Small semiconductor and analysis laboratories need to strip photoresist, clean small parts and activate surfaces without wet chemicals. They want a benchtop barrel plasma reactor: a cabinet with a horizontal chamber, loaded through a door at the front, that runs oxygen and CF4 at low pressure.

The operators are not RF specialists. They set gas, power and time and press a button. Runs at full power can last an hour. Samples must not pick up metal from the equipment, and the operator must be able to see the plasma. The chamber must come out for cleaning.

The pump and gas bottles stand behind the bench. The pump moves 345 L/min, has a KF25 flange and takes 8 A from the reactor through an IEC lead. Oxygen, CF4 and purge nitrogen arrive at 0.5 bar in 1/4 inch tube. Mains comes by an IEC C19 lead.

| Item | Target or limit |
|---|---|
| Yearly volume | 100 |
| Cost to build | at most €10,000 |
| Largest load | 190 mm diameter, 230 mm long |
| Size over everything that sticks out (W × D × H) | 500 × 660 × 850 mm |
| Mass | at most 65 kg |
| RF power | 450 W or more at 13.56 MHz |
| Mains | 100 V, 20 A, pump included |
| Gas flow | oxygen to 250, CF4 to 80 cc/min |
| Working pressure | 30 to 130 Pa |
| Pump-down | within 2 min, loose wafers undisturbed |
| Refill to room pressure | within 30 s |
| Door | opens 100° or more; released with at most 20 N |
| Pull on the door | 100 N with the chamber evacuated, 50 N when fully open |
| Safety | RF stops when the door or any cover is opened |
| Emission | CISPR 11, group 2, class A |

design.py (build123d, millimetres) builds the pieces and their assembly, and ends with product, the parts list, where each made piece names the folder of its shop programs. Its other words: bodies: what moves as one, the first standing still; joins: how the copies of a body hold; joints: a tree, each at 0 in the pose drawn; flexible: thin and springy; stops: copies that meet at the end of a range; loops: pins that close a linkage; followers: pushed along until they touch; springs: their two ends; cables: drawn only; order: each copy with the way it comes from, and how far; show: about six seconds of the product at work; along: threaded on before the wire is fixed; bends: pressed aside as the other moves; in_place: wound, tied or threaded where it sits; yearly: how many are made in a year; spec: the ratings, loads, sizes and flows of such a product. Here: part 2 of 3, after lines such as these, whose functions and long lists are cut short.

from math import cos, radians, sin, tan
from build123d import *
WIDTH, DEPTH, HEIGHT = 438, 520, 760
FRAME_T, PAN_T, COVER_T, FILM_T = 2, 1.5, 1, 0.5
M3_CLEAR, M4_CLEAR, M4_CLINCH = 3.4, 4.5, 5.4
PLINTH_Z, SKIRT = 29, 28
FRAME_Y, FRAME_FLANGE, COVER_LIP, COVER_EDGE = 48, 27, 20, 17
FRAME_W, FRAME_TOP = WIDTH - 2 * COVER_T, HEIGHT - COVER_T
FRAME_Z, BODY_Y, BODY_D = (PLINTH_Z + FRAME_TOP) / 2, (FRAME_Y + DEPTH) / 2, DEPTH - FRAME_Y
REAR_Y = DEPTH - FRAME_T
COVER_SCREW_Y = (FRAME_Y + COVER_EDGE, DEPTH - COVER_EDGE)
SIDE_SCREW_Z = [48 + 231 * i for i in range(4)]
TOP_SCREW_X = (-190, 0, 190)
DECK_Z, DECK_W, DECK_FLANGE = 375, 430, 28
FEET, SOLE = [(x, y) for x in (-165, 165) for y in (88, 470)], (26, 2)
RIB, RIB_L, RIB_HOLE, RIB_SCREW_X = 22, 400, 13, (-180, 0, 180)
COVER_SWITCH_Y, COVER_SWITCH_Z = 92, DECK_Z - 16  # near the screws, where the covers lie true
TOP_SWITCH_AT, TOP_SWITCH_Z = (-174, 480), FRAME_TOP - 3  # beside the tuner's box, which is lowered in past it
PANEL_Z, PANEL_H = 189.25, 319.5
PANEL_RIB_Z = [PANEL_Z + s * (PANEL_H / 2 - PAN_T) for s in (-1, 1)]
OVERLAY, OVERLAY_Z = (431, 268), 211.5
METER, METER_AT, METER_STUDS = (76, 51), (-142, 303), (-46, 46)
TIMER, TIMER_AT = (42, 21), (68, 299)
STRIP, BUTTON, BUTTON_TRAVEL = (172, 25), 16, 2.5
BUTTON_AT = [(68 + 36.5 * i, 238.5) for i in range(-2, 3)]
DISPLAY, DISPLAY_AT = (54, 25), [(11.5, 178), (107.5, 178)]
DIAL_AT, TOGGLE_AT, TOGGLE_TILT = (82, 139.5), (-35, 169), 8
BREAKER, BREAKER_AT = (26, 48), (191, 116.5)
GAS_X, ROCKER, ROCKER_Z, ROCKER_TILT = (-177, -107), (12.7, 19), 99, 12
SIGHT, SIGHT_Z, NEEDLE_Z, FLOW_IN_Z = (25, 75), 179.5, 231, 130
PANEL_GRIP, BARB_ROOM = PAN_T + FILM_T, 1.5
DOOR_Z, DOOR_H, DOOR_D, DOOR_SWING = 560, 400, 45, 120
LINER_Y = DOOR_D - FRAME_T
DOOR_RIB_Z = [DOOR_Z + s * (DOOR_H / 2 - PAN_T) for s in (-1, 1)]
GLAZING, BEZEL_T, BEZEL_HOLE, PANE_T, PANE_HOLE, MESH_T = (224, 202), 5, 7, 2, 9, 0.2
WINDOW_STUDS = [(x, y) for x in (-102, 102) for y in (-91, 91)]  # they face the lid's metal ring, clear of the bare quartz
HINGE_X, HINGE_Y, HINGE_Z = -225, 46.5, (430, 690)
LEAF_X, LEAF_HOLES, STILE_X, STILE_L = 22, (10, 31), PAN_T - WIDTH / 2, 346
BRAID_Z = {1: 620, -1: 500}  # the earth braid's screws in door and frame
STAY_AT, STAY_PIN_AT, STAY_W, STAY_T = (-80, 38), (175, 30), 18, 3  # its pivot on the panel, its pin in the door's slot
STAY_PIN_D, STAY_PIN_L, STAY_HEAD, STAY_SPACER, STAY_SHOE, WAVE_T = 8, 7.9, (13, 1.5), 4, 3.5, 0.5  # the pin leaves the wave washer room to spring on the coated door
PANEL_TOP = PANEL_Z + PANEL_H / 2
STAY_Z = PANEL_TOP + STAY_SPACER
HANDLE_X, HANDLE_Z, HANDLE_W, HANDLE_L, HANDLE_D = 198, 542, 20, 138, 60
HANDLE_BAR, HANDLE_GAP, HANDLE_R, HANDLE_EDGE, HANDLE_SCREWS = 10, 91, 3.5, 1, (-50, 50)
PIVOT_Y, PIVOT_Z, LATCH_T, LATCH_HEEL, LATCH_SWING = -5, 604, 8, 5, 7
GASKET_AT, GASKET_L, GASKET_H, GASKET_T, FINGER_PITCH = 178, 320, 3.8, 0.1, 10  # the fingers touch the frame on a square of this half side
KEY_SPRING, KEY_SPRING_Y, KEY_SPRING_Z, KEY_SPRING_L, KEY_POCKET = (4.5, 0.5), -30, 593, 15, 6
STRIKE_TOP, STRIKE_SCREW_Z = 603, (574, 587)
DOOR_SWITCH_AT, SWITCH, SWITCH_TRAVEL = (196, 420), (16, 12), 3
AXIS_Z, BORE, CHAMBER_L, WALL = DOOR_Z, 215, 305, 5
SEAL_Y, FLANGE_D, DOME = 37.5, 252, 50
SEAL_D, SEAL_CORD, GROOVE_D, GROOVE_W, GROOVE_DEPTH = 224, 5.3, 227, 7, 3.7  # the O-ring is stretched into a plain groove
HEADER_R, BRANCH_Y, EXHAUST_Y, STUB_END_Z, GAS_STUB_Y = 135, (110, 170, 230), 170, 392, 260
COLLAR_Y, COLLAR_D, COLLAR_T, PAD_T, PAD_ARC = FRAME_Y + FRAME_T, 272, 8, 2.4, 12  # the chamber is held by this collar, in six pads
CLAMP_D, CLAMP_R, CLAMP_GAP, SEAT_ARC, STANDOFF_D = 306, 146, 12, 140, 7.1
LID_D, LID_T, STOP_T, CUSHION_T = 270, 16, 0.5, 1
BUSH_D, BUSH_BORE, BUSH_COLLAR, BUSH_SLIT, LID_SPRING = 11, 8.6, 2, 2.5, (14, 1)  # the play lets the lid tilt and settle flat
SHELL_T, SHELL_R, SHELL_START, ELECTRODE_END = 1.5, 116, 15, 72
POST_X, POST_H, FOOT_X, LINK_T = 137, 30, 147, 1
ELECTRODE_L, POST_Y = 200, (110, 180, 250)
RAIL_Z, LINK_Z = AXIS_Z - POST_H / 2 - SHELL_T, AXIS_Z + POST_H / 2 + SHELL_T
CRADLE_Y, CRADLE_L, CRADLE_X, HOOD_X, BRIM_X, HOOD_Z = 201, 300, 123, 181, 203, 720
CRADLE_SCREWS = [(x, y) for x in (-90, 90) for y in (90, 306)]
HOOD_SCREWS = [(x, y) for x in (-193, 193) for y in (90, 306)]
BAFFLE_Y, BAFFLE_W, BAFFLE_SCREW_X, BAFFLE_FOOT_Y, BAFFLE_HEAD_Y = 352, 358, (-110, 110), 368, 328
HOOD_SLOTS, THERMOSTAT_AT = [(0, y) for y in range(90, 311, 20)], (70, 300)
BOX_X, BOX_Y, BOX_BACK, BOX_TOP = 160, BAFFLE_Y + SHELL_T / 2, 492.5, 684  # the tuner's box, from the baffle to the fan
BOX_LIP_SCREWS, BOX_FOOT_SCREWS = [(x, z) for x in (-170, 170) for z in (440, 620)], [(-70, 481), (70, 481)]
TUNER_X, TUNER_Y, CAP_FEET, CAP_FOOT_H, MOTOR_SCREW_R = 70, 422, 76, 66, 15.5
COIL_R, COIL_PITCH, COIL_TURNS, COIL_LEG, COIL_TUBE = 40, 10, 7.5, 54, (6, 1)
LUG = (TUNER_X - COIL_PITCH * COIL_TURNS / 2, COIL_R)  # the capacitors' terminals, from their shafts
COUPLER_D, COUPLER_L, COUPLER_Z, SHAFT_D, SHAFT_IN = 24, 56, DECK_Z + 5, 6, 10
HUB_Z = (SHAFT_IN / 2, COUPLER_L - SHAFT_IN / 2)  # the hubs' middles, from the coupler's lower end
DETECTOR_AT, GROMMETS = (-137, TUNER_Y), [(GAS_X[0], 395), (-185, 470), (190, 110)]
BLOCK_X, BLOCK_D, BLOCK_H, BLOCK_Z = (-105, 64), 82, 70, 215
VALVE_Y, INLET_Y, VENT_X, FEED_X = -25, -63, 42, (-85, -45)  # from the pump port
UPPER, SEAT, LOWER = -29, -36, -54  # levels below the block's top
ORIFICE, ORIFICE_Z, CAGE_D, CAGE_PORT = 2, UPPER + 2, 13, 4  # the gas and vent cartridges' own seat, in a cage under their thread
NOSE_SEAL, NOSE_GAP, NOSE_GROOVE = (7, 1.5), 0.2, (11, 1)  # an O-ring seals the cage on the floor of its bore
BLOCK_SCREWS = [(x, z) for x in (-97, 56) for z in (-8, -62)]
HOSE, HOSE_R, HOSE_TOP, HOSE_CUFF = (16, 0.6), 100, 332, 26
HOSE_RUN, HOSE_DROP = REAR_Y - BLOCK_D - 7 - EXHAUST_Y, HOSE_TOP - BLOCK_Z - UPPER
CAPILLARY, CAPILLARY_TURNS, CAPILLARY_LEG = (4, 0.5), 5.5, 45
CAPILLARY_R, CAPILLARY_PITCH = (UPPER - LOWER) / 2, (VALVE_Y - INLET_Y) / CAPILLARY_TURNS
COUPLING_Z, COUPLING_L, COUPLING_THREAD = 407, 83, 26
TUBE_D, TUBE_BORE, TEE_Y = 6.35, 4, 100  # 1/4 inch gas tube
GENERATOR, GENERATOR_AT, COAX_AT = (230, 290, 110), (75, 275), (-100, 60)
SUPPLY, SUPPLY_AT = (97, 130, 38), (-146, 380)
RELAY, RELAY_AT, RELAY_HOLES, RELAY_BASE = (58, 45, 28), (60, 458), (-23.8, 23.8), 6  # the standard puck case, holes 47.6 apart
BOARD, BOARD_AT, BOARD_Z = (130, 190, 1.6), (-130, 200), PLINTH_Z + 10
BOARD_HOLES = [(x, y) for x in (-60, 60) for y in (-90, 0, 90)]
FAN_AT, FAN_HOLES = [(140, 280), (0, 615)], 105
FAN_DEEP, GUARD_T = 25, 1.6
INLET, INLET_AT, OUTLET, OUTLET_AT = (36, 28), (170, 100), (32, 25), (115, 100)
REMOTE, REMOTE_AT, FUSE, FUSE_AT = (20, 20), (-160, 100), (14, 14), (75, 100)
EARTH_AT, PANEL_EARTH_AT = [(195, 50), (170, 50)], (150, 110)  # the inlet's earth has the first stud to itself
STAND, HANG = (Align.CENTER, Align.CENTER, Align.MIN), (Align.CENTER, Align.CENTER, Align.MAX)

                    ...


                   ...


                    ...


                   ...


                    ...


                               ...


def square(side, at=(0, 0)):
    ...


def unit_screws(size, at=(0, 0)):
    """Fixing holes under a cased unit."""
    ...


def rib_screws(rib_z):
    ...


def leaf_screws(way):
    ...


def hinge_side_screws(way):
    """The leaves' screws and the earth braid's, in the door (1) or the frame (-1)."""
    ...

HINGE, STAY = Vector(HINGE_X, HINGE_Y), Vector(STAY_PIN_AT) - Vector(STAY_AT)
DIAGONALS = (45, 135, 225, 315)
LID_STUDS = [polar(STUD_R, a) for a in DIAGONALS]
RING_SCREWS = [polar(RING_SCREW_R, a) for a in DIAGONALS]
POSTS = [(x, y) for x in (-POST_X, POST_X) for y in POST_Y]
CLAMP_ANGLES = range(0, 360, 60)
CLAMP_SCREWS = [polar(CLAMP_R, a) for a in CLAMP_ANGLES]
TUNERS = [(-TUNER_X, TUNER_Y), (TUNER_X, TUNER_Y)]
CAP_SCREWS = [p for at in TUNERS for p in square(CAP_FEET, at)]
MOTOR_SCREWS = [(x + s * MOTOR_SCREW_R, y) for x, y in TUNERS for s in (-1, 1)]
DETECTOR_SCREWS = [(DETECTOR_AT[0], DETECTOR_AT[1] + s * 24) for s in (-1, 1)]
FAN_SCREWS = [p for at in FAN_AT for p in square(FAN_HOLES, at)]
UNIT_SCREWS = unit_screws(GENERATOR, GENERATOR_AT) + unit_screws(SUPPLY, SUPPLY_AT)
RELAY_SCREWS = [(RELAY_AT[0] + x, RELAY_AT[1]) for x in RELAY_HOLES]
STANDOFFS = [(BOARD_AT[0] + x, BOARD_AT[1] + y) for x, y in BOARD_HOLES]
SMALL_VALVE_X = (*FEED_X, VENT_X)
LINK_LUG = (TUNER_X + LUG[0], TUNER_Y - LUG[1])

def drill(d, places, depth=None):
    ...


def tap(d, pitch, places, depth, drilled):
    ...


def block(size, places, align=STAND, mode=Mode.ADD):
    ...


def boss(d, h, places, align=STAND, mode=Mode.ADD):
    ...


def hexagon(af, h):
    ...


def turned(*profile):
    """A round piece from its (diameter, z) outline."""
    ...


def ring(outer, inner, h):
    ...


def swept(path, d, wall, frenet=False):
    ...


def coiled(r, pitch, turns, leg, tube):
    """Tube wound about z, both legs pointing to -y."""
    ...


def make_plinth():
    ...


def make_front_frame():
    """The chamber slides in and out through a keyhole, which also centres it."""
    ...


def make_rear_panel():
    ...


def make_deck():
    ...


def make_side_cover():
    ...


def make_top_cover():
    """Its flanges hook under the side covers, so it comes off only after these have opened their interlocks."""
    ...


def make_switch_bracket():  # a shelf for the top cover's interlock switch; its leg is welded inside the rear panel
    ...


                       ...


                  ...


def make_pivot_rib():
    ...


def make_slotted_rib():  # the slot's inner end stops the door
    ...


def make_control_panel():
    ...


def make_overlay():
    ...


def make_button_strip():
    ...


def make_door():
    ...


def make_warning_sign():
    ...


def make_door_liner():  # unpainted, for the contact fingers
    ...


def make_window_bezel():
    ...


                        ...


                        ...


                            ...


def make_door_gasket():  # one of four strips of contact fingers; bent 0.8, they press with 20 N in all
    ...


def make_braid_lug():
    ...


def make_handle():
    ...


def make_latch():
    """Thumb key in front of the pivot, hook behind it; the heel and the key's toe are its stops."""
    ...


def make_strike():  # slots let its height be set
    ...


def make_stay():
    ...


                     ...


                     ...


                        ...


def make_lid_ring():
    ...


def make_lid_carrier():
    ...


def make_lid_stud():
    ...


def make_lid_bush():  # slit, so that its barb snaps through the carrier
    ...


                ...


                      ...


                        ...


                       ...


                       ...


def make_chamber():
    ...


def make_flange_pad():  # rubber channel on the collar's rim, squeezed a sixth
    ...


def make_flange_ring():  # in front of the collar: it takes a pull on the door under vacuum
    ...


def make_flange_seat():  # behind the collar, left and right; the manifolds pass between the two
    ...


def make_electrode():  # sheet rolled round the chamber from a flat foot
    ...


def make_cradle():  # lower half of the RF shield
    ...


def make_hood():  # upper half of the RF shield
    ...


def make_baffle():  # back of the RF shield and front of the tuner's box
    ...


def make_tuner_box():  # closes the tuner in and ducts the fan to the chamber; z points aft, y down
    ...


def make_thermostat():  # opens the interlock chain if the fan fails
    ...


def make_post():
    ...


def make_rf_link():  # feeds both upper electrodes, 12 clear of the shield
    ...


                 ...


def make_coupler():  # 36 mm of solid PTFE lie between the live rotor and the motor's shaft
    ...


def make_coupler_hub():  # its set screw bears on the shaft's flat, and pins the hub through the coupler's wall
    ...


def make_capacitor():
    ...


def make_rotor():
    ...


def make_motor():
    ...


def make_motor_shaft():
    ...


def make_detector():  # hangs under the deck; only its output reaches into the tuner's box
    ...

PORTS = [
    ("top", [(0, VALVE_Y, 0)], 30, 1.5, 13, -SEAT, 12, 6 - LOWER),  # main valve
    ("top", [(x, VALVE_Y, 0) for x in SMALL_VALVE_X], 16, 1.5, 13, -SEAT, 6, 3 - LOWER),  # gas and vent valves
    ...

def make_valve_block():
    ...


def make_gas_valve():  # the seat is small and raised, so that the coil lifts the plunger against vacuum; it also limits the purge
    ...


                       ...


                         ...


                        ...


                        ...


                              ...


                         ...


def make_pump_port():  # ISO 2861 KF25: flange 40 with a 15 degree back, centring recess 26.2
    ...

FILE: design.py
def make_sensor():
    with BuildPart() as p:
        add(turned((6, -8), (16, -8), (16, 0), (20, 0), (20, 14), (32, 14), (32, 58), (14, 58), (14, 66), (0, 66), (0, 30), (6, 30)))
        add(hexagon(22, 7))
        drill(6, [(0, 0)], 30)
    return p.part

def make_air_switch():  # ends the purge when the chamber is back at room pressure
    with BuildPart() as p:
        add(turned((4, -7), (10, -7), (10, 0), (14, 0), (14, 8), (24, 8), (24, 40), (0, 40), (0, 14), (4, 14)))
        add(hexagon(17, 8))
        drill(4, [(0, 0)], 14)
        block((0.8, 4.8, 6), [(-3, 0, 40), (3, 0, 40)])
    return p.part


def make_exhaust_hose():
    with BuildLine() as line:
        FilletPolyline((0, 0, 0), (0, 0, -HOSE_DROP), (0, HOSE_RUN, -HOSE_DROP), radius=HOSE_R)
    path = line.wire()
    tube, rib = swept(path, *HOSE), ring(HOSE[0] + 4, HOSE[0] - HOSE[1], HOSE[1])
    with BuildPart() as p:
        add(tube)
        with Locations(*[path.location_at(s / path.length) for s in range(HOSE_CUFF, int(path.length) - HOSE_CUFF, 6)]):
            add(rib)
    return p.part


def make_capillary(): return coiled(CAPILLARY_R, CAPILLARY_PITCH, CAPILLARY_TURNS, CAPILLARY_LEG, CAPILLARY)


# The coupling slips onto the quartz stub with its O-ring 16 x 2.5 slack. The nut, long enough to be turned from under the deck,
# then squeezes the ring through a thrust ring, and has 2 mm of travel left. Outlines from the top down
HOSE_SEAT, GLAND, THRUST_L, NUT_GAP = HOSE_TOP - COUPLING_Z, 2.1, 6, 2
POCKET = NUT_GAP - THRUST_L - GLAND
COUPLING_OUT = [(24.5, 0), (24.5, -47), (COUPLING_THREAD, -47.75), (COUPLING_THREAD, -57), (24, -57), (24, -63), (28, -63),
                (28, HOSE_SEAT), (19, HOSE_SEAT), (19, -COUPLING_L)]
COUPLING_IN = [(21, 0), (21, POCKET), (17, POCKET), (17, -16), (13, -16), (13, HOSE_SEAT), (16.1, HOSE_SEAT), (16.1, -COUPLING_L)]
THRUST_D, THRUST_IN = 20.8, [(18, 0), (16.5, -2), (16.5, -THRUST_L)]  # its cone leads the stub in
NUT_D, NUT_L, NUT_CAP, NUT_THREAD, NUT_HOLE = 32, 61, 3, 16, 18


def make_thrust_ring(): return turned((THRUST_D, -THRUST_L), (THRUST_D, 0), *THRUST_IN)
def make_coupling(): return turned(*COUPLING_OUT, *COUPLING_IN[::-1])


def make_coupling_nut():  # knurled
    with BuildPart() as p:
        add(turned((0, -NUT_L), (NUT_D - 1, -NUT_L), (NUT_D, 0.5 - NUT_L), (NUT_D, NUT_CAP), (0, NUT_CAP)))
        drill(NUT_HOLE, [(0, 0)])
        tap(COUPLING_THREAD, 1, [under(0, 0, -NUT_L)], NUT_THREAD, NUT_L)
    return p.part


def gas_tube(*points):
    with BuildLine() as path:
        FilletPolyline(*points, radius=25) if len(points) > 2 else Line(*points)
    return swept(path.wire(), TUBE_D, (TUBE_D - TUBE_BORE) / 2)


FLOW_PORT_Y = PAN_T + 30


def feed_tube(i, *via):  # clear of the wires to the board
    x, z = FEED_X[i], BLOCK_Z + LOWER
    return gas_tube((x, REAR_Y - BLOCK_D - 7, z), *via, (GAS_X[i], FLOW_PORT_Y, FLOW_IN_Z))


def make_left_feed(): return feed_tube(0, (FEED_X[0], 200, BLOCK_Z + LOWER), (GAS_X[0], 100, FLOW_IN_Z))
def make_right_feed(): return feed_tube(1, (FEED_X[1], 300, BLOCK_Z + LOWER), (FEED_X[1], 100, 80), (GAS_X[1], 70, FLOW_IN_Z))
def make_left_branch(): return gas_tube((GAS_X[0], FLOW_PORT_Y, NEEDLE_Z), (GAS_X[0], TEE_Y - 10, NEEDLE_Z))
def make_right_branch(): return gas_tube((GAS_X[1], FLOW_PORT_Y, NEEDLE_Z), (GAS_X[1], TEE_Y, NEEDLE_Z), (GAS_X[0] + 10, TEE_Y, NEEDLE_Z))


def make_gas_line():
    (x, y), z = GROMMETS[0], AXIS_Z + HEADER_R
    return gas_tube((x, TEE_Y + 10, NEEDLE_Z), (x, y, NEEDLE_Z), (x, y, z), (0, y, z), (0, GAS_STUB_Y + 20, z))


def union(*arms):
    """A compression union or tee; each tube ends 10 from the middle."""
    with BuildPart() as p:
        Box(12, 12, 12)
        boss(10, 22, arms)
        with Locations(*[arm * Pos(0, 0, 11) for arm in arms]):
            add(hexagon(14, 11))
        boss(TUBE_BORE, 25, [arm * Pos(0, 0, -2) for arm in arms], mode=Mode.SUBTRACT)
        boss(TUBE_D, 12, [arm * Pos(0, 0, 10) for arm in arms], mode=Mode.SUBTRACT)
    return p.part


def make_union(): return union(front(0, 0, 0), rear(0, 0, 0))
def make_tee(): return union(front(0, 0, 0), rear(0, 0, 0), right(0, 0, 0))


# Flowmeter: origin on the needle's axis, at the panel's back
SIGHT_AT, FLOW_IN, FLOW_DEEP = SIGHT_Z - NEEDLE_Z, FLOW_IN_Z - NEEDLE_Z, -10


def make_flowmeter():
    with BuildPart() as p:
        block((30, 22 - FLOW_IN, 24), [(0, FLOW_IN / 2)], HANG)
        boss(12, 16, [(0, 0)])
        boss(12, 40, [(0, 0), (0, FLOW_IN)], HANG)
        block((*SIGHT, 18), [(0, SIGHT_AT)], HANG, Mode.SUBTRACT)
        boss(TUBE_BORE, 2 - FLOW_IN, [front(0, 0, FLOW_DEEP)], mode=Mode.SUBTRACT)
        boss(TUBE_BORE, 40 + FLOW_DEEP, [(0, FLOW_IN, FLOW_DEEP)], HANG, Mode.SUBTRACT)
        boss(6, 30, [(0, 0, 16)], HANG, Mode.SUBTRACT)
        boss(7, SIGHT[1] + 6, [front(0, SIGHT_AT, FLOW_DEEP)], Align.CENTER, Mode.SUBTRACT)
        drill(2.5, [(0, 0)])
        drill(TUBE_D, [(0, 0, -40), (0, FLOW_IN, -40)], 10)
    return p.part


def make_flow_tube():
    with BuildPart() as p:
        boss(13, SIGHT[1], [(0, 0)], Align.CENTER)
        boss(7, SIGHT[1] + 6, [(0, 0)], Align.CENTER)
        Cone(2, 2.5, SIGHT[1] + 6, mode=Mode.SUBTRACT)
        block((5, 1, 0.4), [(0, -6.5, z) for z in range(-27, 28, 6)], mode=Mode.SUBTRACT)
    return p.part


def make_needle(): return turned((0, -17), (1.5, -17), (3.5, -9), (3.5, -6), (6, -6), (6, 28), (0, 28))


def make_needle_knob():
    with BuildPart() as p:
        add(turned((0, 28), (6, 28), (6, 19), (14.5, 19), (14.5, 30), (12.5, 31.5), (0, 31.5)))
        with Locations((0, 0, 19)), PolarLocations(7.5, 16):
            Cylinder(0.6, 13, align=STAND, mode=Mode.SUBTRACT)
    return p.part


# Controls and electrical units: z points out of the panel
def snap_case(size, deep, bezel, grip=PANEL_GRIP, rim=2.5):
    """A snap-in housing with a bezel, two barbs and two terminals."""
    w, h = size[0] - 0.2, size[1] - 0.2
    with BuildPart() as p:
        with BuildSketch():
            RectangleRounded(size[0] + 2 * rim, size[1] + 2 * rim, 1)
        extrude(amount=bezel)
        Box(w, h, deep, align=HANG)
        with BuildSketch(Plane.XZ):
            Polygon((w / 2 + 0.6, -grip), (-w / 2 - 0.6, -grip), (-w / 2, -grip - 5), (w / 2, -grip - 5), align=None)
        extrude(amount=h / 4, both=True)
        block((0.8, 4.8, 6), [(-3, 0, -deep), (3, 0, -deep)], HANG)
    return p.part


def make_button():
    with BuildPart() as p:
        add(snap_case((BUTTON, BUTTON), 28, 2, PANEL_GRIP + FILM_T, 2))
        block((14.4, 14.4, 9 + BUTTON_TRAVEL), [(0, 0, 2)], HANG, Mode.SUBTRACT)
    return p.part


def make_button_cap():
    with BuildPart() as p:
        block((14.2, 14.2, 14), [(0, 0, -7)])
        fillet(p.edges().group_by(Axis.Z)[-1], 0.6)
    return p.part


def paddle_size(size):
    return size[0] - 3, 0.75 * size[1]


def rocker_case(size, deep, rim):
    w, h = paddle_size(size)
    with BuildPart() as p:
        add(snap_case(size, deep, 2, rim=rim))
        block((w + 0.2, h + 0.6, h / 2 + 3), [(0, 0, 2)], HANG, Mode.SUBTRACT)
        boss(2.1, w + 1.6, [right(0, 0, 0)], Align.CENTER, Mode.SUBTRACT)
    return p.part

def paddle(size):
    w, h = paddle_size(size)
    with BuildPart() as p:
        with BuildSketch(Plane.YZ):
            Polygon((-h / 2, -1), (h / 2, -1), (h / 2, 3 + h / 4), (0, 3.5), (-h / 2, 3), align=None)
            Circle(h / 2, mode=Mode.INTERSECT)
        extrude(amount=w / 2, both=True)
        boss(2, w + 1.4, [right(0, 0, 0)], Align.CENTER)
    return p.part


def make_breaker():
    with BuildPart() as p:
        add(rocker_case(BREAKER, 36, 3))
        block((0.8, 4.8, 6), [(-3, 14, -36), (3, 14, -36)], HANG)  # load terminals
    return p.part


def make_breaker_paddle(): return paddle(BREAKER)
def make_rocker(): return rocker_case(ROCKER, 14, 1.2)
def make_rocker_paddle(): return paddle(ROCKER)


def make_toggle():
    with BuildPart() as p:
        boss(5, 6, [(0, 0)], HANG)  # screwed flush into the panel and locked by its nut behind
        block((8, 10, 10), [(0, 0, -6)], HANG)
        block((0.8, 2, 4), [(x, 0, -16) for x in (-3, 0, 3)], HANG)
        drill(3.6, [(0, 0)], 1.5)
        with Locations((0, 0, -1.5)):
            Sphere(1.7, mode=Mode.SUBTRACT)
    return p.part


def make_toggle_lever():
    with BuildPart() as p:
        Sphere(1.6)
        Cone(0.9, 1.2, 9, align=STAND)
    return p.part

def make_display():
    with BuildPart() as p:
        add(snap_case(DISPLAY, 30, 1.5))
        block((50, 19, 1), [(0, -1.5, 1.5)], HANG, Mode.SUBTRACT)
        block((44, 16, 5), [(0, -1.5, 0.2)], HANG, Mode.SUBTRACT)
        with Locations((0, -1.5)), GridLocations(10, 0, 4, 1):
            block((3.6, 1.1, 2), [(0, y) for y in (-5.2, 0, 5.2)], mode=Mode.SUBTRACT)
            block((1.1, 4.2, 2), square(5.2), mode=Mode.SUBTRACT)
    return p.part


def make_digits():
    with BuildPart() as p:
        block((44, 16, 5), [(0, -1.5, 0.2)], HANG)
    return p.part


def make_timer():
    with BuildPart() as p:
        add(snap_case(TIMER, 40, 1.5, rim=2.7))
        block((36, 19, 12), [(0, 0, 1.5)], HANG, Mode.SUBTRACT)
    return p.part


def make_thumbwheels():
    with BuildPart() as p:
        block((36, 19, 12.5), [(0, 0, 2)], HANG)
        with Locations((0, 0, 2)), GridLocations(6.5, 0, 4, 1):
            Box(3.2, 5, 3, mode=Mode.SUBTRACT)
            block((3.2, 2, 2), [(0, -6), (0, 6)])
    return p.part


def gauge_arc():
    with BuildPart() as p:
        with BuildSketch():
            with BuildLine():
                CenterArc((0, -10), 27, -25, 230)
            trace(line_width=2.4)
        extrude(amount=-2)
    return p.part


def make_vacuum_meter():
    with BuildPart() as p:
        block((104, METER[1] + 8, 3), [(0, 0)], HANG)
        block((METER[0] + 6, METER[1] + 8, 32), [(0, 0)], HANG)
        block((30, 8, 6), [(0, 0, -32)], HANG)
        with Locations(*[(x, 0) for x in METER_STUDS]):
            CounterBoreHole(M3_CLEAR / 2, 2.75, 1)
        add(gauge_arc(), mode=Mode.SUBTRACT)
        with Locations((0, -10)), PolarLocations(31, 23, -20, 230):
            Box(3, 0.6, 0.8, mode=Mode.SUBTRACT)
        block((3, 1.6, 1), [(-10, 0), (10, 0)], HANG, Mode.SUBTRACT)  # set-point lamps
        block((1.4, 2, 1), [(x, 9) for x in (-2.5, 0, 2.5)], HANG, Mode.SUBTRACT)  # status lamps
    return p.part


def make_meter_arc(): return gauge_arc()


def make_dial():
    with BuildPart() as p:
        add(turned((0, -30), (14, -30), (14, -10), (16, -10), (16, 0), (23, 0), (23, 9), (6.1, 9), (6.1, -5), (0, -5)))
        fillet(p.edges().group_by(Axis.Z)[-1].sort_by(SortBy.RADIUS)[-1], 3.5)
        block((4, 2, 1), [(0, 8.5, 8)], mode=Mode.SUBTRACT)
        block((0.8, 2, 5), [(x, 0, -30) for x in (-3, 0, 3)], HANG)
    return p.part


def make_dial_knob():
    with BuildPart() as p:
        add(turned((0, -5), (6, -5), (6, 9.1), (15, 9.1), (15, 11), (13, 11), (13, 21), (11.5, 22), (0, 22)))
        with Locations((0, 0, 12)), PolarLocations(6.7, 16):
            Cylinder(0.5, 11, align=STAND, mode=Mode.SUBTRACT)
    return p.part


def make_interlock():
    with BuildPart() as p:
        add(snap_case(SWITCH, 22, 1, FRAME_T, 2))
        drill(6.2, [(0, 0)], 14)
    return p.part


def make_interlock_plunger(): return turned((0, -12), (6, -12), (6, 3), (0, 3))


def socket(size, deep, mouth, pin, pins):
    with BuildPart() as p:
        add(snap_case(size, deep, 2.5, FRAME_T))
        block((*mouth, 16), [(0, 0, 2.5)], HANG, Mode.SUBTRACT)
        block(pin, [(x, y, -13.5) for x, y in pins])
        block((0.8, 4.8, 6), [(0, 7, -deep)], HANG)
    return p.part


def make_inlet(): return socket(INLET, 45, (29, 21), (5, 2, 14), [(-6.5, -4), (6.5, -4), (0, 4)])  # IEC 60320 C20
def make_remote_socket(): return socket(REMOTE, 20, (17, 14), (1, 1, 14), [(-4, -2), (4, -2), (0, 2)])
def make_pump_fuse(): return snap_case(FUSE, 30, 6, FRAME_T)


def make_outlet():  # IEC 60320 sheet F
    with BuildPart() as p:
        add(socket(OUTLET, 26, (30, 22.5), (23, 15.5, 16), [(0, 0)]))
        block((2.2, 4.5, 15), [(-7, -2, 2.5), (7, -2, 2.5), (0, 2, 2.5)], HANG, Mode.SUBTRACT)
    return p.part


def cased_unit(size, tapped=True):
    with BuildPart() as p:
        block(size, [(0, 0)])
        block((44, 10, 8), [(0, size[1] / 2 - 8, size[2]), (0, 8 - size[1] / 2, size[2])])
        if tapped:
            drill(4, unit_screws(size), 8)
    return p.part


def make_generator():
    with BuildPart() as p:
        add(cased_unit(GENERATOR))
        boss(16, 18, [(*COAX_AT, GENERATOR[2])])  # type N socket
        block((150, 6, 4), [(0, s * GENERATOR[1] / 2, z) for s in (-1, 1) for z in range(20, 91, 10)], mode=Mode.SUBTRACT)
    return p.part


def make_supply(): return cased_unit(SUPPLY)


def make_pump_relay():
    with BuildPart() as p:
        add(cased_unit(RELAY, tapped=False))
        block((12, 10, RELAY[2]), [(x, 0, RELAY_BASE) for x in RELAY_HOLES], mode=Mode.SUBTRACT)
        drill(M4_CLEAR, [(x, 0) for x in RELAY_HOLES])
    return p.part


def make_board():
    with BuildPart() as p:
        with BuildSketch():
            Rectangle(*BOARD[:2])
        extrude(amount=BOARD[2])
        drill(3.2, BOARD_HOLES)
    return p.part


def make_fan():
    with BuildPart() as p:
        block((120, 120, 25), [(0, 0)])
        drill(114, [(0, 0)])
        boss(42, 4, [(0, 0)])
        with PolarLocations(38, 4, 45):
            Box(40, 5, 3, align=STAND)
        boss(4, 20, [(0, 0)])
        drill(4.3, square(FAN_HOLES))
    return p.part


def make_fan_guard():  # closes the lower fan toward the side covers
    with BuildPart() as p:
        for angle in DIAGONALS[:2]:
            Box(FAN_HOLES * 2 ** 0.5, GUARD_T, GUARD_T, rotation=(0, 0, angle), align=STAND)
        for d in range(20, 117, 16):
            add(ring(d + GUARD_T, d - GUARD_T, GUARD_T))
        boss(10, GUARD_T, square(FAN_HOLES))
        drill(5.5, square(FAN_HOLES))
    return p.part


def make_impeller():
    with BuildPart() as p:
        boss(42, 19, [(0, 0, 4.1)])
        with Locations((0, 0, 14)), PolarLocations(36, 7):
            Box(36, 24, 1.2, rotation=(35, 0, 0))
        drill(4.1, [(0, 0)], 20)
    return p.part


# Standard parts
def make_grommet(): return turned((14, 2), (26, 2), (26, 0), (20, 0), (20, -FRAME_T), (24, -FRAME_T), (20, -5), (14, -5))
def make_foot(): return turned((0, FRAME_T - PLINTH_Z + SOLE[1]), (SOLE[0], FRAME_T - PLINTH_Z + SOLE[1]), (30, 0), (6, 0), (6, 10), (0, 10))
def clinch_nut(): return turned((4, -0.9), (M4_CLINCH, -0.9), (M4_CLINCH, 0), (7.9, 0), (7.9, 2), (4, 2))
def rod(d, length): return turned((0, 0), (d, 0), (d, length), (0, length))
def weld_stud(d, length): return turned((0, 0), (d + 2, 0), (d + 2, 0.8), (d, 0.8), (d, length), (0, length))
def countersunk(d, length): return turned((0, 0), (2.24 * d, 0), (d, -0.62 * d), (d, -length), (0, -length))


def screw(d, length, head=1.9, high=0.55):
    with BuildPart() as p:
        boss(head * d, high * d, [(0, 0)])
        fillet(p.edges().sort_by(Axis.Z)[-1], 0.45 * d)
        boss(d, length, [(0, 0)], HANG)
        with Locations((0, 0, (high - 0.3) * d)):
            add(hexagon(0.62 * d, d), mode=Mode.SUBTRACT)
    return p.part


def nut(d, af, h):
    with BuildPart() as p:
        add(hexagon(af, h))
        drill(d, [(0, 0)])
    return p.part


def o_ring(bore, cord):
    with BuildPart() as p:
        Torus((bore + cord) / 2, cord / 2)
    return p.part


if __name__ == "__main__":
    m4_short, m4, m4_long, m3 = screw(4, 6), screw(4, 8), screw(4, 12), screw(3, 6)
    side_cover, clinch, post = make_side_cover(), clinch_nut(), make_post()
    electrode, button, cap, gas_fitting = make_electrode(), make_button(), make_button_cap(), make_gas_fitting()
    capacitor, rotor, lock_washer = make_capacitor(), make_rotor(), ring(8, 4.3, 0.5)
    switch, switch_plunger = make_interlock(), make_interlock_plunger()
    at_block, at_lid, at_door = Pos(0, REAR_Y, BLOCK_Z), front(0, SEAL_Y, AXIS_Z), front(0, 0, DOOR_Z)
    at_liner, at_axis = front(0, DOOR_D, DOOR_Z), Pos(0, 0, AXIS_Z)
    pane_y = PAN_T + BEZEL_T
    retainer_y = pane_y + PANE_T + MESH_T
    flips = (Rot(0, 0, 0), Rot(0, 180, 0))
    at_frame, at_seat = front(0, FRAME_Y, AXIS_Z), rear(0, FRAME_Y + CLAMP_GAP, AXIS_Z)
    braids = [rear(HINGE_X + LEAF_X, LINER_Y, BRAID_Z[1]), front(HINGE_X + LEAF_X, FRAME_Y, BRAID_Z[-1])]
    tuners = [Pos(x, y, 0) * Rot(0, 0, turn) for (x, y), turn in zip(TUNERS, (0, 180))]
    at_bracket = Pos(TOP_SWITCH_AT[0], REAR_Y, TOP_SWITCH_Z) * Rot(0, 0, -90)
    cover_switches = [Pos(0, COVER_SWITCH_Y, COVER_SWITCH_Z) * Rot(0, 0, a) * right(DECK_W / 2, 0, 0) * Rot(0, 0, 90) for a in (0, 180)]
    cover_switches.append(at_bracket * Pos(REAR_Y - TOP_SWITCH_AT[1], 0, 0))
    earths = [front(x, REAR_Y, z) for x, z in EARTH_AT] + [rear(PANEL_EARTH_AT[0], PAN_T, PANEL_EARTH_AT[1])]
    flowmeters = [on_panel(x, NEEDLE_Z, PAN_T) for x in GAS_X]
    buttons = [on_panel(*at, -2 * FILM_T) for at in BUTTON_AT]
    small_valves = [at_block * Pos(x, VALVE_Y, 0) for x in SMALL_VALVE_X]
    fans = [front(x, REAR_Y, z) for x, z in FAN_AT]

    def each(part, places): return [place * part for place in places]
    def ribs(y, heights): return [Plane((0, y, z), x_dir=(0, 0, s), z_dir=(0, -1, 0)).location for z, s in zip(heights, (1, -1))]
    def on_rear(x, z): return front(x, DEPTH, z) * Rot(0, 180, 0)

    def cover_nuts(y):
        sides = [way(s * (FRAME_W / 2 - FRAME_T), y, z) for way, s in ((left, 1), (right, -1)) for z in SIDE_SCREW_Z]
        return sides + [under(x, y, FRAME_TOP - FRAME_T) for x in TOP_SCREW_X]

    panel_ribs, door_ribs = ribs(FRAME_Y, PANEL_RIB_Z), ribs(LINER_Y, DOOR_RIB_Z)

    assembly = Compound(children=[
        Pos(0, DEPTH / 2, PLINTH_Z) * make_plinth(),  # Plinth-1
        front(0, FRAME_Y, FRAME_Z) * make_front_frame(),  # Front frame-1
        front(0, DEPTH, FRAME_Z) * make_rear_panel(),  # Rear panel-1
        at_bracket * make_switch_bracket(),  # Switch bracket-1
        Pos(0, BODY_Y, DECK_Z) * make_deck(),  # Deck-1
        *each(clinch, cover_nuts(COVER_SCREW_Y[0]) + [rear(x, FRAME_Y + FRAME_T, z) for x, z in hinge_side_screws(-1)]),  # Frame nut
        *each(clinch, cover_nuts(COVER_SCREW_Y[1])),  # Rear nut
        *each(clinch, [under(x, BAFFLE_FOOT_Y, DECK_Z - FRAME_T) for x in BAFFLE_SCREW_X]),  # Deck nut
        *each(make_foot(), [Pos(x, y, PLINTH_Z - FRAME_T) for x, y in FEET]),  # Foot
        *each(rod(*SOLE), [Pos(x, y, 0) for x, y in FEET]),  # Foot sole
        *each(nut(6, 10, 5.2), [Pos(x, y, PLINTH_Z) for x, y in FEET]),  # Foot nut
        *each(side_cover, [Pos(0, BODY_Y, HEIGHT) * Rot(0, 0, a) * Pos(WIDTH / 2, 0, 0) for a in (0, 180)]),  # Side cover
        Pos(0, BODY_Y, HEIGHT) * make_top_cover(),  # Top cover-1
        *each(m4_short, [way(s * WIDTH / 2, y, z) for way, s in ((right, 1), (left, -1)) for y in COVER_SCREW_Y for z in SIDE_SCREW_Z]),  # Side screw
        *each(m4_short, [Pos(x, y, HEIGHT) for x in TOP_SCREW_X for y in COVER_SCREW_Y]),  # Top screw
        *each(make_grommet(), [Pos(x, y, DECK_Z) for x, y in GROMMETS]),  # Grommet
        *each(switch, [front(DOOR_SWITCH_AT[0], FRAME_Y, DOOR_SWITCH_AT[1])] + cover_switches),  # Interlock switch
        *each(switch_plunger, [front(DOOR_SWITCH_AT[0], FRAME_Y, DOOR_SWITCH_AT[1])] + cover_switches),  # Interlock plunger

        front(0, 0, PANEL_Z) * make_control_panel(),  # Control panel-1
        *each(make_rib(), [panel_ribs[0], door_ribs[1]]),  # Rib
        panel_ribs[1] * make_pivot_rib(),  # Pivot rib-1
        *each(clinch, [at * Pos(RIB_HOLE, y, FRAME_T) for at in panel_ribs + door_ribs for y in RIB_SCREW_X]),  # Rib nut
        *each(m4, [rear(x, FRAME_Y + FRAME_T, z) for x, z in rib_screws(PANEL_RIB_Z)]),  # Panel screw
        front(0, 0, OVERLAY_Z) * make_overlay(),  # Overlay-1
        on_panel(*BUTTON_AT[2]) * make_button_strip(),  # Button strip-1
        *each(button, buttons[:2]),  # Push button
        *each(button, buttons[2:]),  # Latching button
        buttons[0] * cap,  # Red cap-1
        buttons[1] * cap,  # Amber cap-1
        *each(cap, buttons[2:]),  # White cap
        *each(make_display(), [on_panel(*at) for at in DISPLAY_AT]),  # Power display
        *each(make_digits(), [on_panel(*at) for at in DISPLAY_AT]),  # LED digits
        on_panel(*TIMER_AT) * make_timer(),  # Timer-1
        on_panel(*TIMER_AT) * make_thumbwheels(),  # Thumbwheels-1
        on_panel(*METER_AT, PAN_T) * make_vacuum_meter(),  # Vacuum meter-1
        on_panel(*METER_AT, PAN_T) * make_meter_arc(),  # LED arc-1
        *each(weld_stud(3, 8), [rear(METER_AT[0] + x, PAN_T, METER_AT[1]) for x in METER_STUDS]),  # Meter stud
        *each(nut(3, 5.5, 2.4), [rear(METER_AT[0] + x, PAN_T + 3, METER_AT[1]) for x in METER_STUDS]),  # Meter nut
        on_panel(*DIAL_AT) * make_dial(),  # Power dial-1
        on_panel(*DIAL_AT) * make_dial_knob(),  # Dial knob-1
        rear(DIAL_AT[0], PAN_T, DIAL_AT[1]) * nut(16, 19, 3),  # Dial nut-1
        on_panel(*TOGGLE_AT) * make_toggle(),  # Toggle switch-1
        on_panel(*TOGGLE_AT, 1) * Rot(TOGGLE_TILT, 0, 0) * make_toggle_lever(),  # Toggle lever-1
        rear(TOGGLE_AT[0], PAN_T, TOGGLE_AT[1]) * nut(5, 8, 2.5),  # Toggle nut-1
        on_panel(*BREAKER_AT) * make_breaker(),  # Main breaker-1
        on_panel(*BREAKER_AT) * make_breaker_paddle(),  # Breaker paddle-1
        *each(make_rocker(), [on_panel(x, ROCKER_Z) for x in GAS_X]),  # Gas switch
        *each(make_rocker_paddle(), [on_panel(x, ROCKER_Z) for x in GAS_X]),  # Gas paddle
        *each(make_flowmeter(), flowmeters),  # Flowmeter
        *each(make_flow_tube(), [Pos(x, PAN_T - FLOW_DEEP, SIGHT_Z) for x in GAS_X]),  # Flow tube
        *each(nut(12, 14, 2.5), [on_panel(x, NEEDLE_Z) for x in GAS_X]),  # Flowmeter nut
        *each(make_needle(), flowmeters),  # Needle
        *each(make_needle_knob(), flowmeters),  # Needle knob

        at_door * make_door(),  # Door-1
        front(141, 0, HANDLE_Z - 22) * make_warning_sign(),  # Warning sign-1
        door_ribs[0] * make_slotted_rib(),  # Slotted rib-1
        front(STILE_X, LINER_Y, DOOR_Z) * make_stile(),  # Stile-1
        *each(clinch, [front(x, LINER_Y - FRAME_T, z) for x, z in hinge_side_screws(1)]),  # Stile nut
        *each(weld_stud(4, 12), [at_door * under(x, y, -PAN_T) for x, y in WINDOW_STUDS]),  # Window stud
        front(0, PAN_T, DOOR_Z) * make_window_bezel(),  # Window bezel-1
        front(0, pane_y, DOOR_Z) * make_window_pane(),  # Window pane-1
        *each(ring(PANE_HOLE - 1, 4.3, PANE_T), [at_door * under(x, y, -pane_y) for x, y in WINDOW_STUDS]),  # Pane spacer
        front(0, pane_y + PANE_T, DOOR_Z) * make_window_mesh(),  # Window mesh-1
        front(0, retainer_y, DOOR_Z) * make_window_retainer(),  # Window retainer-1
        *each(nut(4, 7, 2), [at_door * under(x, y, -retainer_y - PAN_T) for x, y in WINDOW_STUDS]),  # Window nut
        Pos(HANDLE_X, 0, HANDLE_Z) * make_handle(),  # Handle-1
        *each(m4_long, [rear(HANDLE_X, PAN_T, HANDLE_Z + z) for z in HANDLE_SCREWS]),  # Handle screw
        Pos(HANDLE_X, PIVOT_Y, PIVOT_Z) * make_latch(),  # Latch-1
        right(HANDLE_X - HANDLE_W / 2, PIVOT_Y, PIVOT_Z) * rod(3, 16),  # Latch pin-1
        Pos(HANDLE_X, KEY_SPRING_Y, KEY_SPRING_Z) * make_key_spring(),  # Key spring-1
        front(HANDLE_X, FRAME_Y + 2 * FRAME_T, STRIKE_TOP) * make_strike(),  # Strike-1
        *each(clinch, [front(HANDLE_X, FRAME_Y, z) for z in STRIKE_SCREW_Z]),  # Strike nut
        *each(m4_short, [rear(HANDLE_X, FRAME_Y + 2 * FRAME_T, z) for z in STRIKE_SCREW_Z]),  # Strike screw
        at_liner * make_door_liner(),  # Door liner-1
        *each(m4, [rear(x, DOOR_D, z) for x, z in rib_screws(DOOR_RIB_Z)]),  # Liner screw
        *each(make_door_gasket(), [rear(0, DOOR_D, DOOR_Z) * Rot(0, 0, a) * Pos(GASKET_AT, 0, 0) for a in range(0, 360, 90)]),  # Door gasket
        *each(make_pin_leaf(), [Pos(HINGE_X, HINGE_Y, z) for z in HINGE_Z]),  # Pin leaf

        *each(make_socket_leaf(), [Pos(HINGE_X, HINGE_Y, z) for z in HINGE_Z]),  # Socket leaf
        *each(countersunk(4, 8), [front(x, FRAME_Y - 2.5, z) for x, z in leaf_screws(-1)]),  # Pin leaf screw
        *each(countersunk(4, 10), [rear(x, DOOR_D + 2.5, z) for x, z in leaf_screws(1)]),  # Socket leaf screw
        *each(lock_washer, braids),  # Braid washer
        *each(make_braid_lug(), [at * Pos(0, 0, 0.5) for at in braids]),  # Braid lug
        *each(m4, [at * Pos(0, 0, 1.3) for at in braids]),  # Braid screw
        Plane((*STAY_AT, STAY_Z), x_dir=STAY).location * make_stay(),  # Stay-1
        *each(make_stay_pin(), [Pos(*STAY_AT, PANEL_TOP), Pos(*STAY_PIN_AT, STAY_Z + STAY_T)]),  # Stay pin
        Pos(*STAY_AT, PANEL_TOP) * ring(14, STAY_PIN_D + 0.4, STAY_SPACER),  # Stay spacer-1
        Pos(*STAY_PIN_AT, STAY_Z + STAY_T) * ring(16, STAY_PIN_D + 0.4, WAVE_T),  # Stay washer-1
        Pos(*STAY_PIN_AT, STAY_Z + STAY_T + WAVE_T) * ring(18, STAY_PIN_D + 0.4, STAY_SHOE),  # Stay shoe-1
        *each(m4_long, [under(*STAY_AT, PANEL_RIB_Z[1] - FRAME_T), under(*STAY_PIN_AT, STAY_Z)]),  # Stay screw

        at_lid * make_lid_ring(),  # Lid ring-1

        at_lid * Pos(0, 0, STOP_T + LID_T) * make_lid_cushion(),  # Lid cushion-1
        at_lid * Pos(0, 0, STOP_T) * make_lid(),  # Lid-1
        at_lid * make_stop_ring(),  # Stop ring-1
        at_lid * make_lid_carrier(),  # Lid carrier-1
        *each(screw(3, 8), [at_lid * under(x, y, -FRAME_T) for x, y in RING_SCREWS]),  # Ring screw
        *each(make_lid_stud(), [at_liner * Pos(x, y, FRAME_T) for x, y in LID_STUDS]),  # Lid stud
        *each(make_lid_bush(), [at_lid * Pos(x, y, 0) for x, y in LID_STUDS]),  # Lid bush
        *each(make_lid_spring(), [at_lid * Pos(x, y, BUSH_COLLAR) for x, y in LID_STUDS]),  # Lid spring
        *each(m4, [at_liner * under(x, y, 0) for x, y in LID_STUDS]),  # Stud screw

        Pos(0, SEAL_Y, AXIS_Z) * make_chamber(),  # Chamber-1
        at_lid * Pos(0, 0, (STOP_T - GROOVE_DEPTH) / 2) * o_ring(SEAL_D, SEAL_CORD),  # Lid seal-1
        *each(make_flange_pad(), [rear(0, COLLAR_Y, AXIS_Z) * Rot(0, 0, a - PAD_ARC / 2) for a in CLAMP_ANGLES]),  # Flange pad
        *each(ring(STANDOFF_D, 4, CLAMP_GAP), [at_frame * under(x, y, 0) for x, y in CLAMP_SCREWS]),  # Flange standoff
        *each(make_flange_seat(), [at_seat * Rot(0, 0, a) for a in (0, 180)]),  # Flange seat
        *each(m4_short, [at_seat * Pos(x, y, FRAME_T) for x, y in CLAMP_SCREWS]),  # Seat screw
        at_frame * make_flange_ring(),  # Flange ring-1
        *each(m4_short, [at_frame * Pos(x, y, FRAME_T) for x, y in CLAMP_SCREWS]),  # Flange screw
        Pos(0, CRADLE_Y, RAIL_Z) * make_cradle(),  # Cradle-1
        *each(clinch, [Pos(x, y, DECK_Z + SHELL_T) for x, y in CRADLE_SCREWS]),  # Cradle nut
        *each(clinch, [under(x, y, RAIL_Z - SHELL_T) for x, y in HOOD_SCREWS]),  # Hood nut
        *each(m4_short, [under(x, y, DECK_Z - FRAME_T) for x, y in CRADLE_SCREWS]),  # Cradle screw
        *each(electrode, [at_axis * Pos(0, POST_Y[1], 0) * flip * Rot(0, 0, a) for flip in flips[::-1] for a in (0, 180)]),  # Electrode
        *each(post, [Pos(x, y, AXIS_Z - POST_H / 2) for x, y in POSTS]),  # Post
        *each(m4_long, [under(x, y, RAIL_Z - SHELL_T) for x, y in POSTS]),  # Lower post screw
        *each(m4, [Pos(x, y, LINK_Z + LINK_T * (y == POST_Y[2])) for x, y in POSTS]),  # Upper post screw
        Pos(0, POST_Y[2], LINK_Z) * make_rf_link(),  # RF link-1
        Pos(*LINK_LUG, LINK_Z + LINK_T) * m4,  # Link screw-1
        Pos(0, CRADLE_Y, RAIL_Z) * make_hood(),  # Hood-1
        *each(m4_short, [Pos(x, y, RAIL_Z + SHELL_T) for x, y in HOOD_SCREWS]),  # Hood screw
        under(*THERMOSTAT_AT, HOOD_Z - SHELL_T) * clinch,  # Thermostat nut-1
        Pos(*THERMOSTAT_AT, HOOD_Z) * make_thermostat(),  # Thermostat-1
        Pos(0, BAFFLE_Y, DECK_Z) * make_baffle(),  # Baffle-1
        *each(clinch, [under(x, BAFFLE_HEAD_Y, HOOD_Z - 2 * SHELL_T) for x in BAFFLE_SCREW_X]),  # Baffle nut
        *each(m4_short, [Pos(x, y, z) for y, z in ((BAFFLE_FOOT_Y, DECK_Z + SHELL_T), (BAFFLE_HEAD_Y, HOOD_Z)) for x in BAFFLE_SCREW_X]),  # Baffle screw
        rear(0, BOX_Y, (BOX_TOP + DECK_Z) / 2) * make_tuner_box(),  # Tuner box-1
        *each(clinch, [front(x, BOX_Y - SHELL_T, z) for x, z in BOX_LIP_SCREWS] + [Pos(x, y, DECK_Z + SHELL_T) for x, y in BOX_FOOT_SCREWS]),  # Box nut
        *each(m4_short, [rear(x, BOX_Y + SHELL_T, z) for x, z in BOX_LIP_SCREWS] + [under(x, y, DECK_Z - FRAME_T) for x, y in BOX_FOOT_SCREWS]),  # Box screw

        tuners[0] * Pos(0, 0, DECK_Z) * capacitor,  # Shunt capacitor-1
        tuners[0] * Pos(0, 0, DECK_Z) * rotor,  # Shunt rotor-1
        tuners[1] * Pos(0, 0, DECK_Z) * capacitor,  # Capacitor-1
        tuners[1] * Pos(0, 0, DECK_Z) * rotor,  # Capacitor rotor-1
        *each(m4, [under(x, y, DECK_Z - FRAME_T) for x, y in CAP_SCREWS]),  # Capacitor screw
        *each(make_motor(), [at * Pos(0, 0, DECK_Z - FRAME_T) for at in tuners]),  # Gear motor
        *each(make_motor_shaft(), [at * Pos(0, 0, DECK_Z - FRAME_T) for at in tuners]),  # Motor shaft
        *each(m3, [Pos(x, y, DECK_Z) for x, y in MOTOR_SCREWS]),  # Motor screw
        *each(make_coupler(), [at * Pos(0, 0, COUPLER_Z) for at in tuners]),  # Coupler
        *each(make_coupler_hub(), [at * Pos(0, 0, COUPLER_Z + z) for at in tuners for z in HUB_Z]),  # Coupler hub
        *each(rod(4, -10), [at * left(-12.5, 0, COUPLER_Z + z) for at in tuners for z in HUB_Z]),  # Set screw
        Plane((LUG[0] - TUNER_X, TUNER_Y, LINK_Z - 8 + COIL_LEG), x_dir=(0, 1, 0), z_dir=(1, 0, 0)).location * make_coil(),  # Coil-1
        Pos(*DETECTOR_AT, DECK_Z - FRAME_T) * make_detector(),  # RF detector-1
        *each(m4, [Pos(x, y, DECK_Z) for x, y in DETECTOR_SCREWS]),  # Detector screw

        Pos(0, EXHAUST_Y, COUPLING_Z) * make_coupling(),  # Coupling-1
        Pos(0, EXHAUST_Y, COUPLING_Z + POCKET + GLAND / 2) * o_ring(16, 2.5),  # Coupling seal-1
        Pos(0, EXHAUST_Y, COUPLING_Z + NUT_GAP) * make_thrust_ring(),  # Thrust ring-1
        Pos(0, EXHAUST_Y, COUPLING_Z + NUT_GAP) * make_coupling_nut(),  # Coupling nut-1
        Pos(0, EXHAUST_Y, HOSE_TOP) * make_exhaust_hose(),  # Exhaust hose-1
        at_block * make_valve_block(),  # Valve block-1
        *each(m4, [rear(x, DEPTH, BLOCK_Z + z) for x, z in BLOCK_SCREWS]),  # Block screw
        at_block * front(0, -BLOCK_D, UPPER) * make_pipe_fitting(),  # Pipe fitting-1
        at_block * Pos(0, VALVE_Y, 0) * make_main_valve(),  # Main valve-1
        at_block * Pos(0, VALVE_Y, 0) * make_main_plunger(),  # Main plunger-1
        *each(make_gas_valve(), small_valves),  # Solenoid valve
        *each(make_gas_plunger(), small_valves),  # Valve plunger
        *each(o_ring(*NOSE_SEAL), [at * Pos(0, 0, SEAT + (NOSE_GAP + NOSE_GROOVE[1]) / 2) for at in small_valves]),  # Valve seal
        at_block * Pos(VENT_X, INLET_Y, 0) * make_sensor(),  # Vacuum sensor-1
        at_block * Pos(0, INLET_Y, 0) * make_air_switch(),  # Atmosphere switch-1
        at_block * rear(0, 0, LOWER) * make_pump_port(),  # Pump port-1
        *each(gas_fitting, [at_block * rear(x, 0, UPPER) for x in SMALL_VALVE_X]),  # Gas port
        *each(gas_fitting, [at_block * front(x, -BLOCK_D, LOWER) for x in FEED_X]),  # Feed fitting
        *each(make_capillary_fitting(), [at_block * right(*at) for at in PORTS[-1][1]]),  # Capillary fitting
        at_block * Plane((BLOCK_X[1] + 7 + CAPILLARY_LEG, INLET_Y, UPPER - CAPILLARY_R), x_dir=(0, 0, 1), z_dir=(0, 1, 0)).location * make_capillary(),  # Capillary-1
        Pos(0, 0, 0) * make_left_feed(),  # Left feed tube-1
        Pos(0, 0, 0) * make_right_feed(),  # Right feed tube-1
        Pos(0, 0, 0) * make_left_branch(),  # Left branch tube-1
        Pos(0, 0, 0) * make_right_branch(),  # Right branch tube-1
        Pos(0, 0, 0) * make_gas_line(),  # Chamber tube-1
        Pos(GAS_X[0], TEE_Y, NEEDLE_Z) * make_tee(),  # Tee-1
        Pos(0, GAS_STUB_Y + 10, AXIS_Z + HEADER_R) * make_union(),  # Union-1

        Pos(*GENERATOR_AT, PLINTH_Z) * make_generator(),  # RF generator-1
        Pos(*SUPPLY_AT, PLINTH_Z) * make_supply(),  # Power supply-1
        Pos(*RELAY_AT, PLINTH_Z) * make_pump_relay(),  # Pump relay-1
        *each(clinch, [under(x, y, PLINTH_Z - FRAME_T) for x, y in RELAY_SCREWS]),  # Relay nut
        *each(m4_long, [Pos(x, y, PLINTH_Z + RELAY_BASE) for x, y in RELAY_SCREWS]),  # Relay screw
        *each(m4, [under(x, y, PLINTH_Z - FRAME_T) for x, y in UNIT_SCREWS]),  # Unit screw
        *each(ring(4.2, 3, 12), [Pos(x, y, PLINTH_Z - FRAME_T) for x, y in STANDOFFS]),  # Standoff
        Pos(*BOARD_AT, BOARD_Z) * make_board(),  # Control board-1
        *each(m3, [Pos(x, y, BOARD_Z + BOARD[2]) for x, y in STANDOFFS]),  # Board screw
        *each(make_fan(), fans),  # Fan
        *each(make_impeller(), fans),  # Impeller
        *each(screw(4.8, 13, 1.9, 0.7), [rear(x, DEPTH, z) for x, z in FAN_SCREWS] + [fans[0] * Pos(x, y, FAN_DEEP + GUARD_T) for x, y in square(FAN_HOLES)]),  # Fan screw
        fans[0] * Pos(0, 0, FAN_DEEP) * make_fan_guard(),  # Fan guard-1
        on_rear(*INLET_AT) * make_inlet(),  # Mains inlet-1
        on_rear(*OUTLET_AT) * make_outlet(),  # Pump outlet-1
        on_rear(*REMOTE_AT) * make_remote_socket(),  # Remote socket-1
        on_rear(*FUSE_AT) * make_pump_fuse(),  # Pump fuse-1
        *each(weld_stud(4, 12), earths),  # Earth stud
        *each(lock_washer, [at * Pos(0, 0, 0.8) for at in earths]),  # Earth washer
        *each(nut(4, 7, 3.2), [at * Pos(0, 0, 1.3) for at in earths]),  # Earth nut
    ])


def made(folder, material, finish, *threads):
    return {"folder": folder, "material": material, "finish": finish, **({"threads": list(threads)} if threads else {})}


def bought(name, finish=None, material=None, grams=None, *threads):
    return {k: v for k, v in {"bought": name, "finish": finish, "material": material, "grams": grams, "threads": list(threads)}.items() if v}


def along_z(d, pitch, start, end, at=(0, 0)):
    """A thread; a negative diameter is an inside one."""
    return {"male": d > 0, "d": abs(d), "pitch": pitch, "from": [*at, start], "to": [*at, end]}


def names(piece, last=1, first=1):
    return [f"{piece}-{i}" for i in range(first, last + 1)]


def put(copies, way, travel=None, **more):
    """An assembly step: copies that come from a direction, or along several moves."""
    copies = [copies] if isinstance(copies, str) else copies
    return {"put": copies, **({"from": way, "travel": travel} if travel else {"path": way}), **more}


def nutted(piece, *steps):
    """A sheet piece gets its clinch nuts before it is welded in."""
    return {"group": piece, "steps": [{"put": [piece]}, *steps]}


def cover_nut_steps(nut, way):
    return [put(names(nut, last, first), [inward, [0, 30 * way, 0]]) for first, last, inward in ((1, 4, [-10, 0, 0]), (5, 8, [10, 0, 0]), (9, 11, [0, 0, -10]))]


def joint(name, kind, at, axis, span=None, on="cabinet", **more):
    return {"name": name, "type": kind, "on": on, "moves": name, "at": list(at), "axis": axis, **({"range": list(span)} if span else {}), **more}


UP, DOWN, FORE, AFT, RIGHT, LEFT = [0, 0, 1], [0, 0, -1], [0, -1, 0], [0, 1, 0], [1, 0, 0], [-1, 0, 0]
STEEL, ALU, INOX, WHITE, BLACK = "steel DC01", "aluminium 5052-H32", "stainless steel 304", "#f1efec paint", "black plastic"
BUTTON_UNIT = "lit square push button 16 mm 24 V 3 A, changeover contact, momentary, snap-in"
LATCHING_UNIT = "lit square push button 16 mm 24 V 3 A, changeover contact, latching, snap-in"
METER_UNIT = "Pirani vacuum meter 24 V 2 W with LED arc and two set-point contacts"
SHUNT_UNIT = "air variable capacitor 50-1000 pF 1 kV, rotor earthed through its metal feet"
CAPACITOR_UNIT = "air variable capacitor 30-300 pF 5 kV on ceramic feet"
MOTOR_UNIT = "gear motor 37 mm 24 V 3 W 5 rpm"
FOOT_UNIT = "machine foot 30 x 27 with M6 stud and rubber sole"
MAIN_VALVE_UNIT = "solenoid valve cartridge M30x1.5, 12 mm seat, normally closed, FKM seals, 24 V 12 W"
GAS_VALVE_UNIT = f"solenoid valve cartridge M16x1.5 with its own {ORIFICE} mm seat, 0 to 3 bar, normally closed, FKM seals, 24 V 4 W"
# The right flowmeter reads 30 to 300 cc/min of oxygen, the left 10 to 100 of CF4: one name for both
FLOWMETER_UNIT = "glass-tube flowmeter with float, needle valve and 1/4 inch compression ports"
BUTTON_NAMES = ("output", "stop", "timer", "pump", "power")
BUTTONS = names("Push button", 2) + names("Latching button", 3)
CAPS = ["Red cap-1", "Amber cap-1", *names("White cap", 3)]
VALVE_NAMES = ("gas 2 valve", "gas 1 valve", "vent valve")
TUBES = ("Left feed tube", "Right feed tube", "Left branch tube", "Right branch tube", "Chamber tube")
LINK_POSTS = [i + 1 for i, (_, y) in enumerate(POSTS) if y == POST_Y[2]]
RIBS = {rib: names("Rib nut", 3 * i, 3 * i - 2) for i, rib in enumerate(("Rib-1", "Pivot rib-1", "Slotted rib-1", "Rib-2"), 1)}
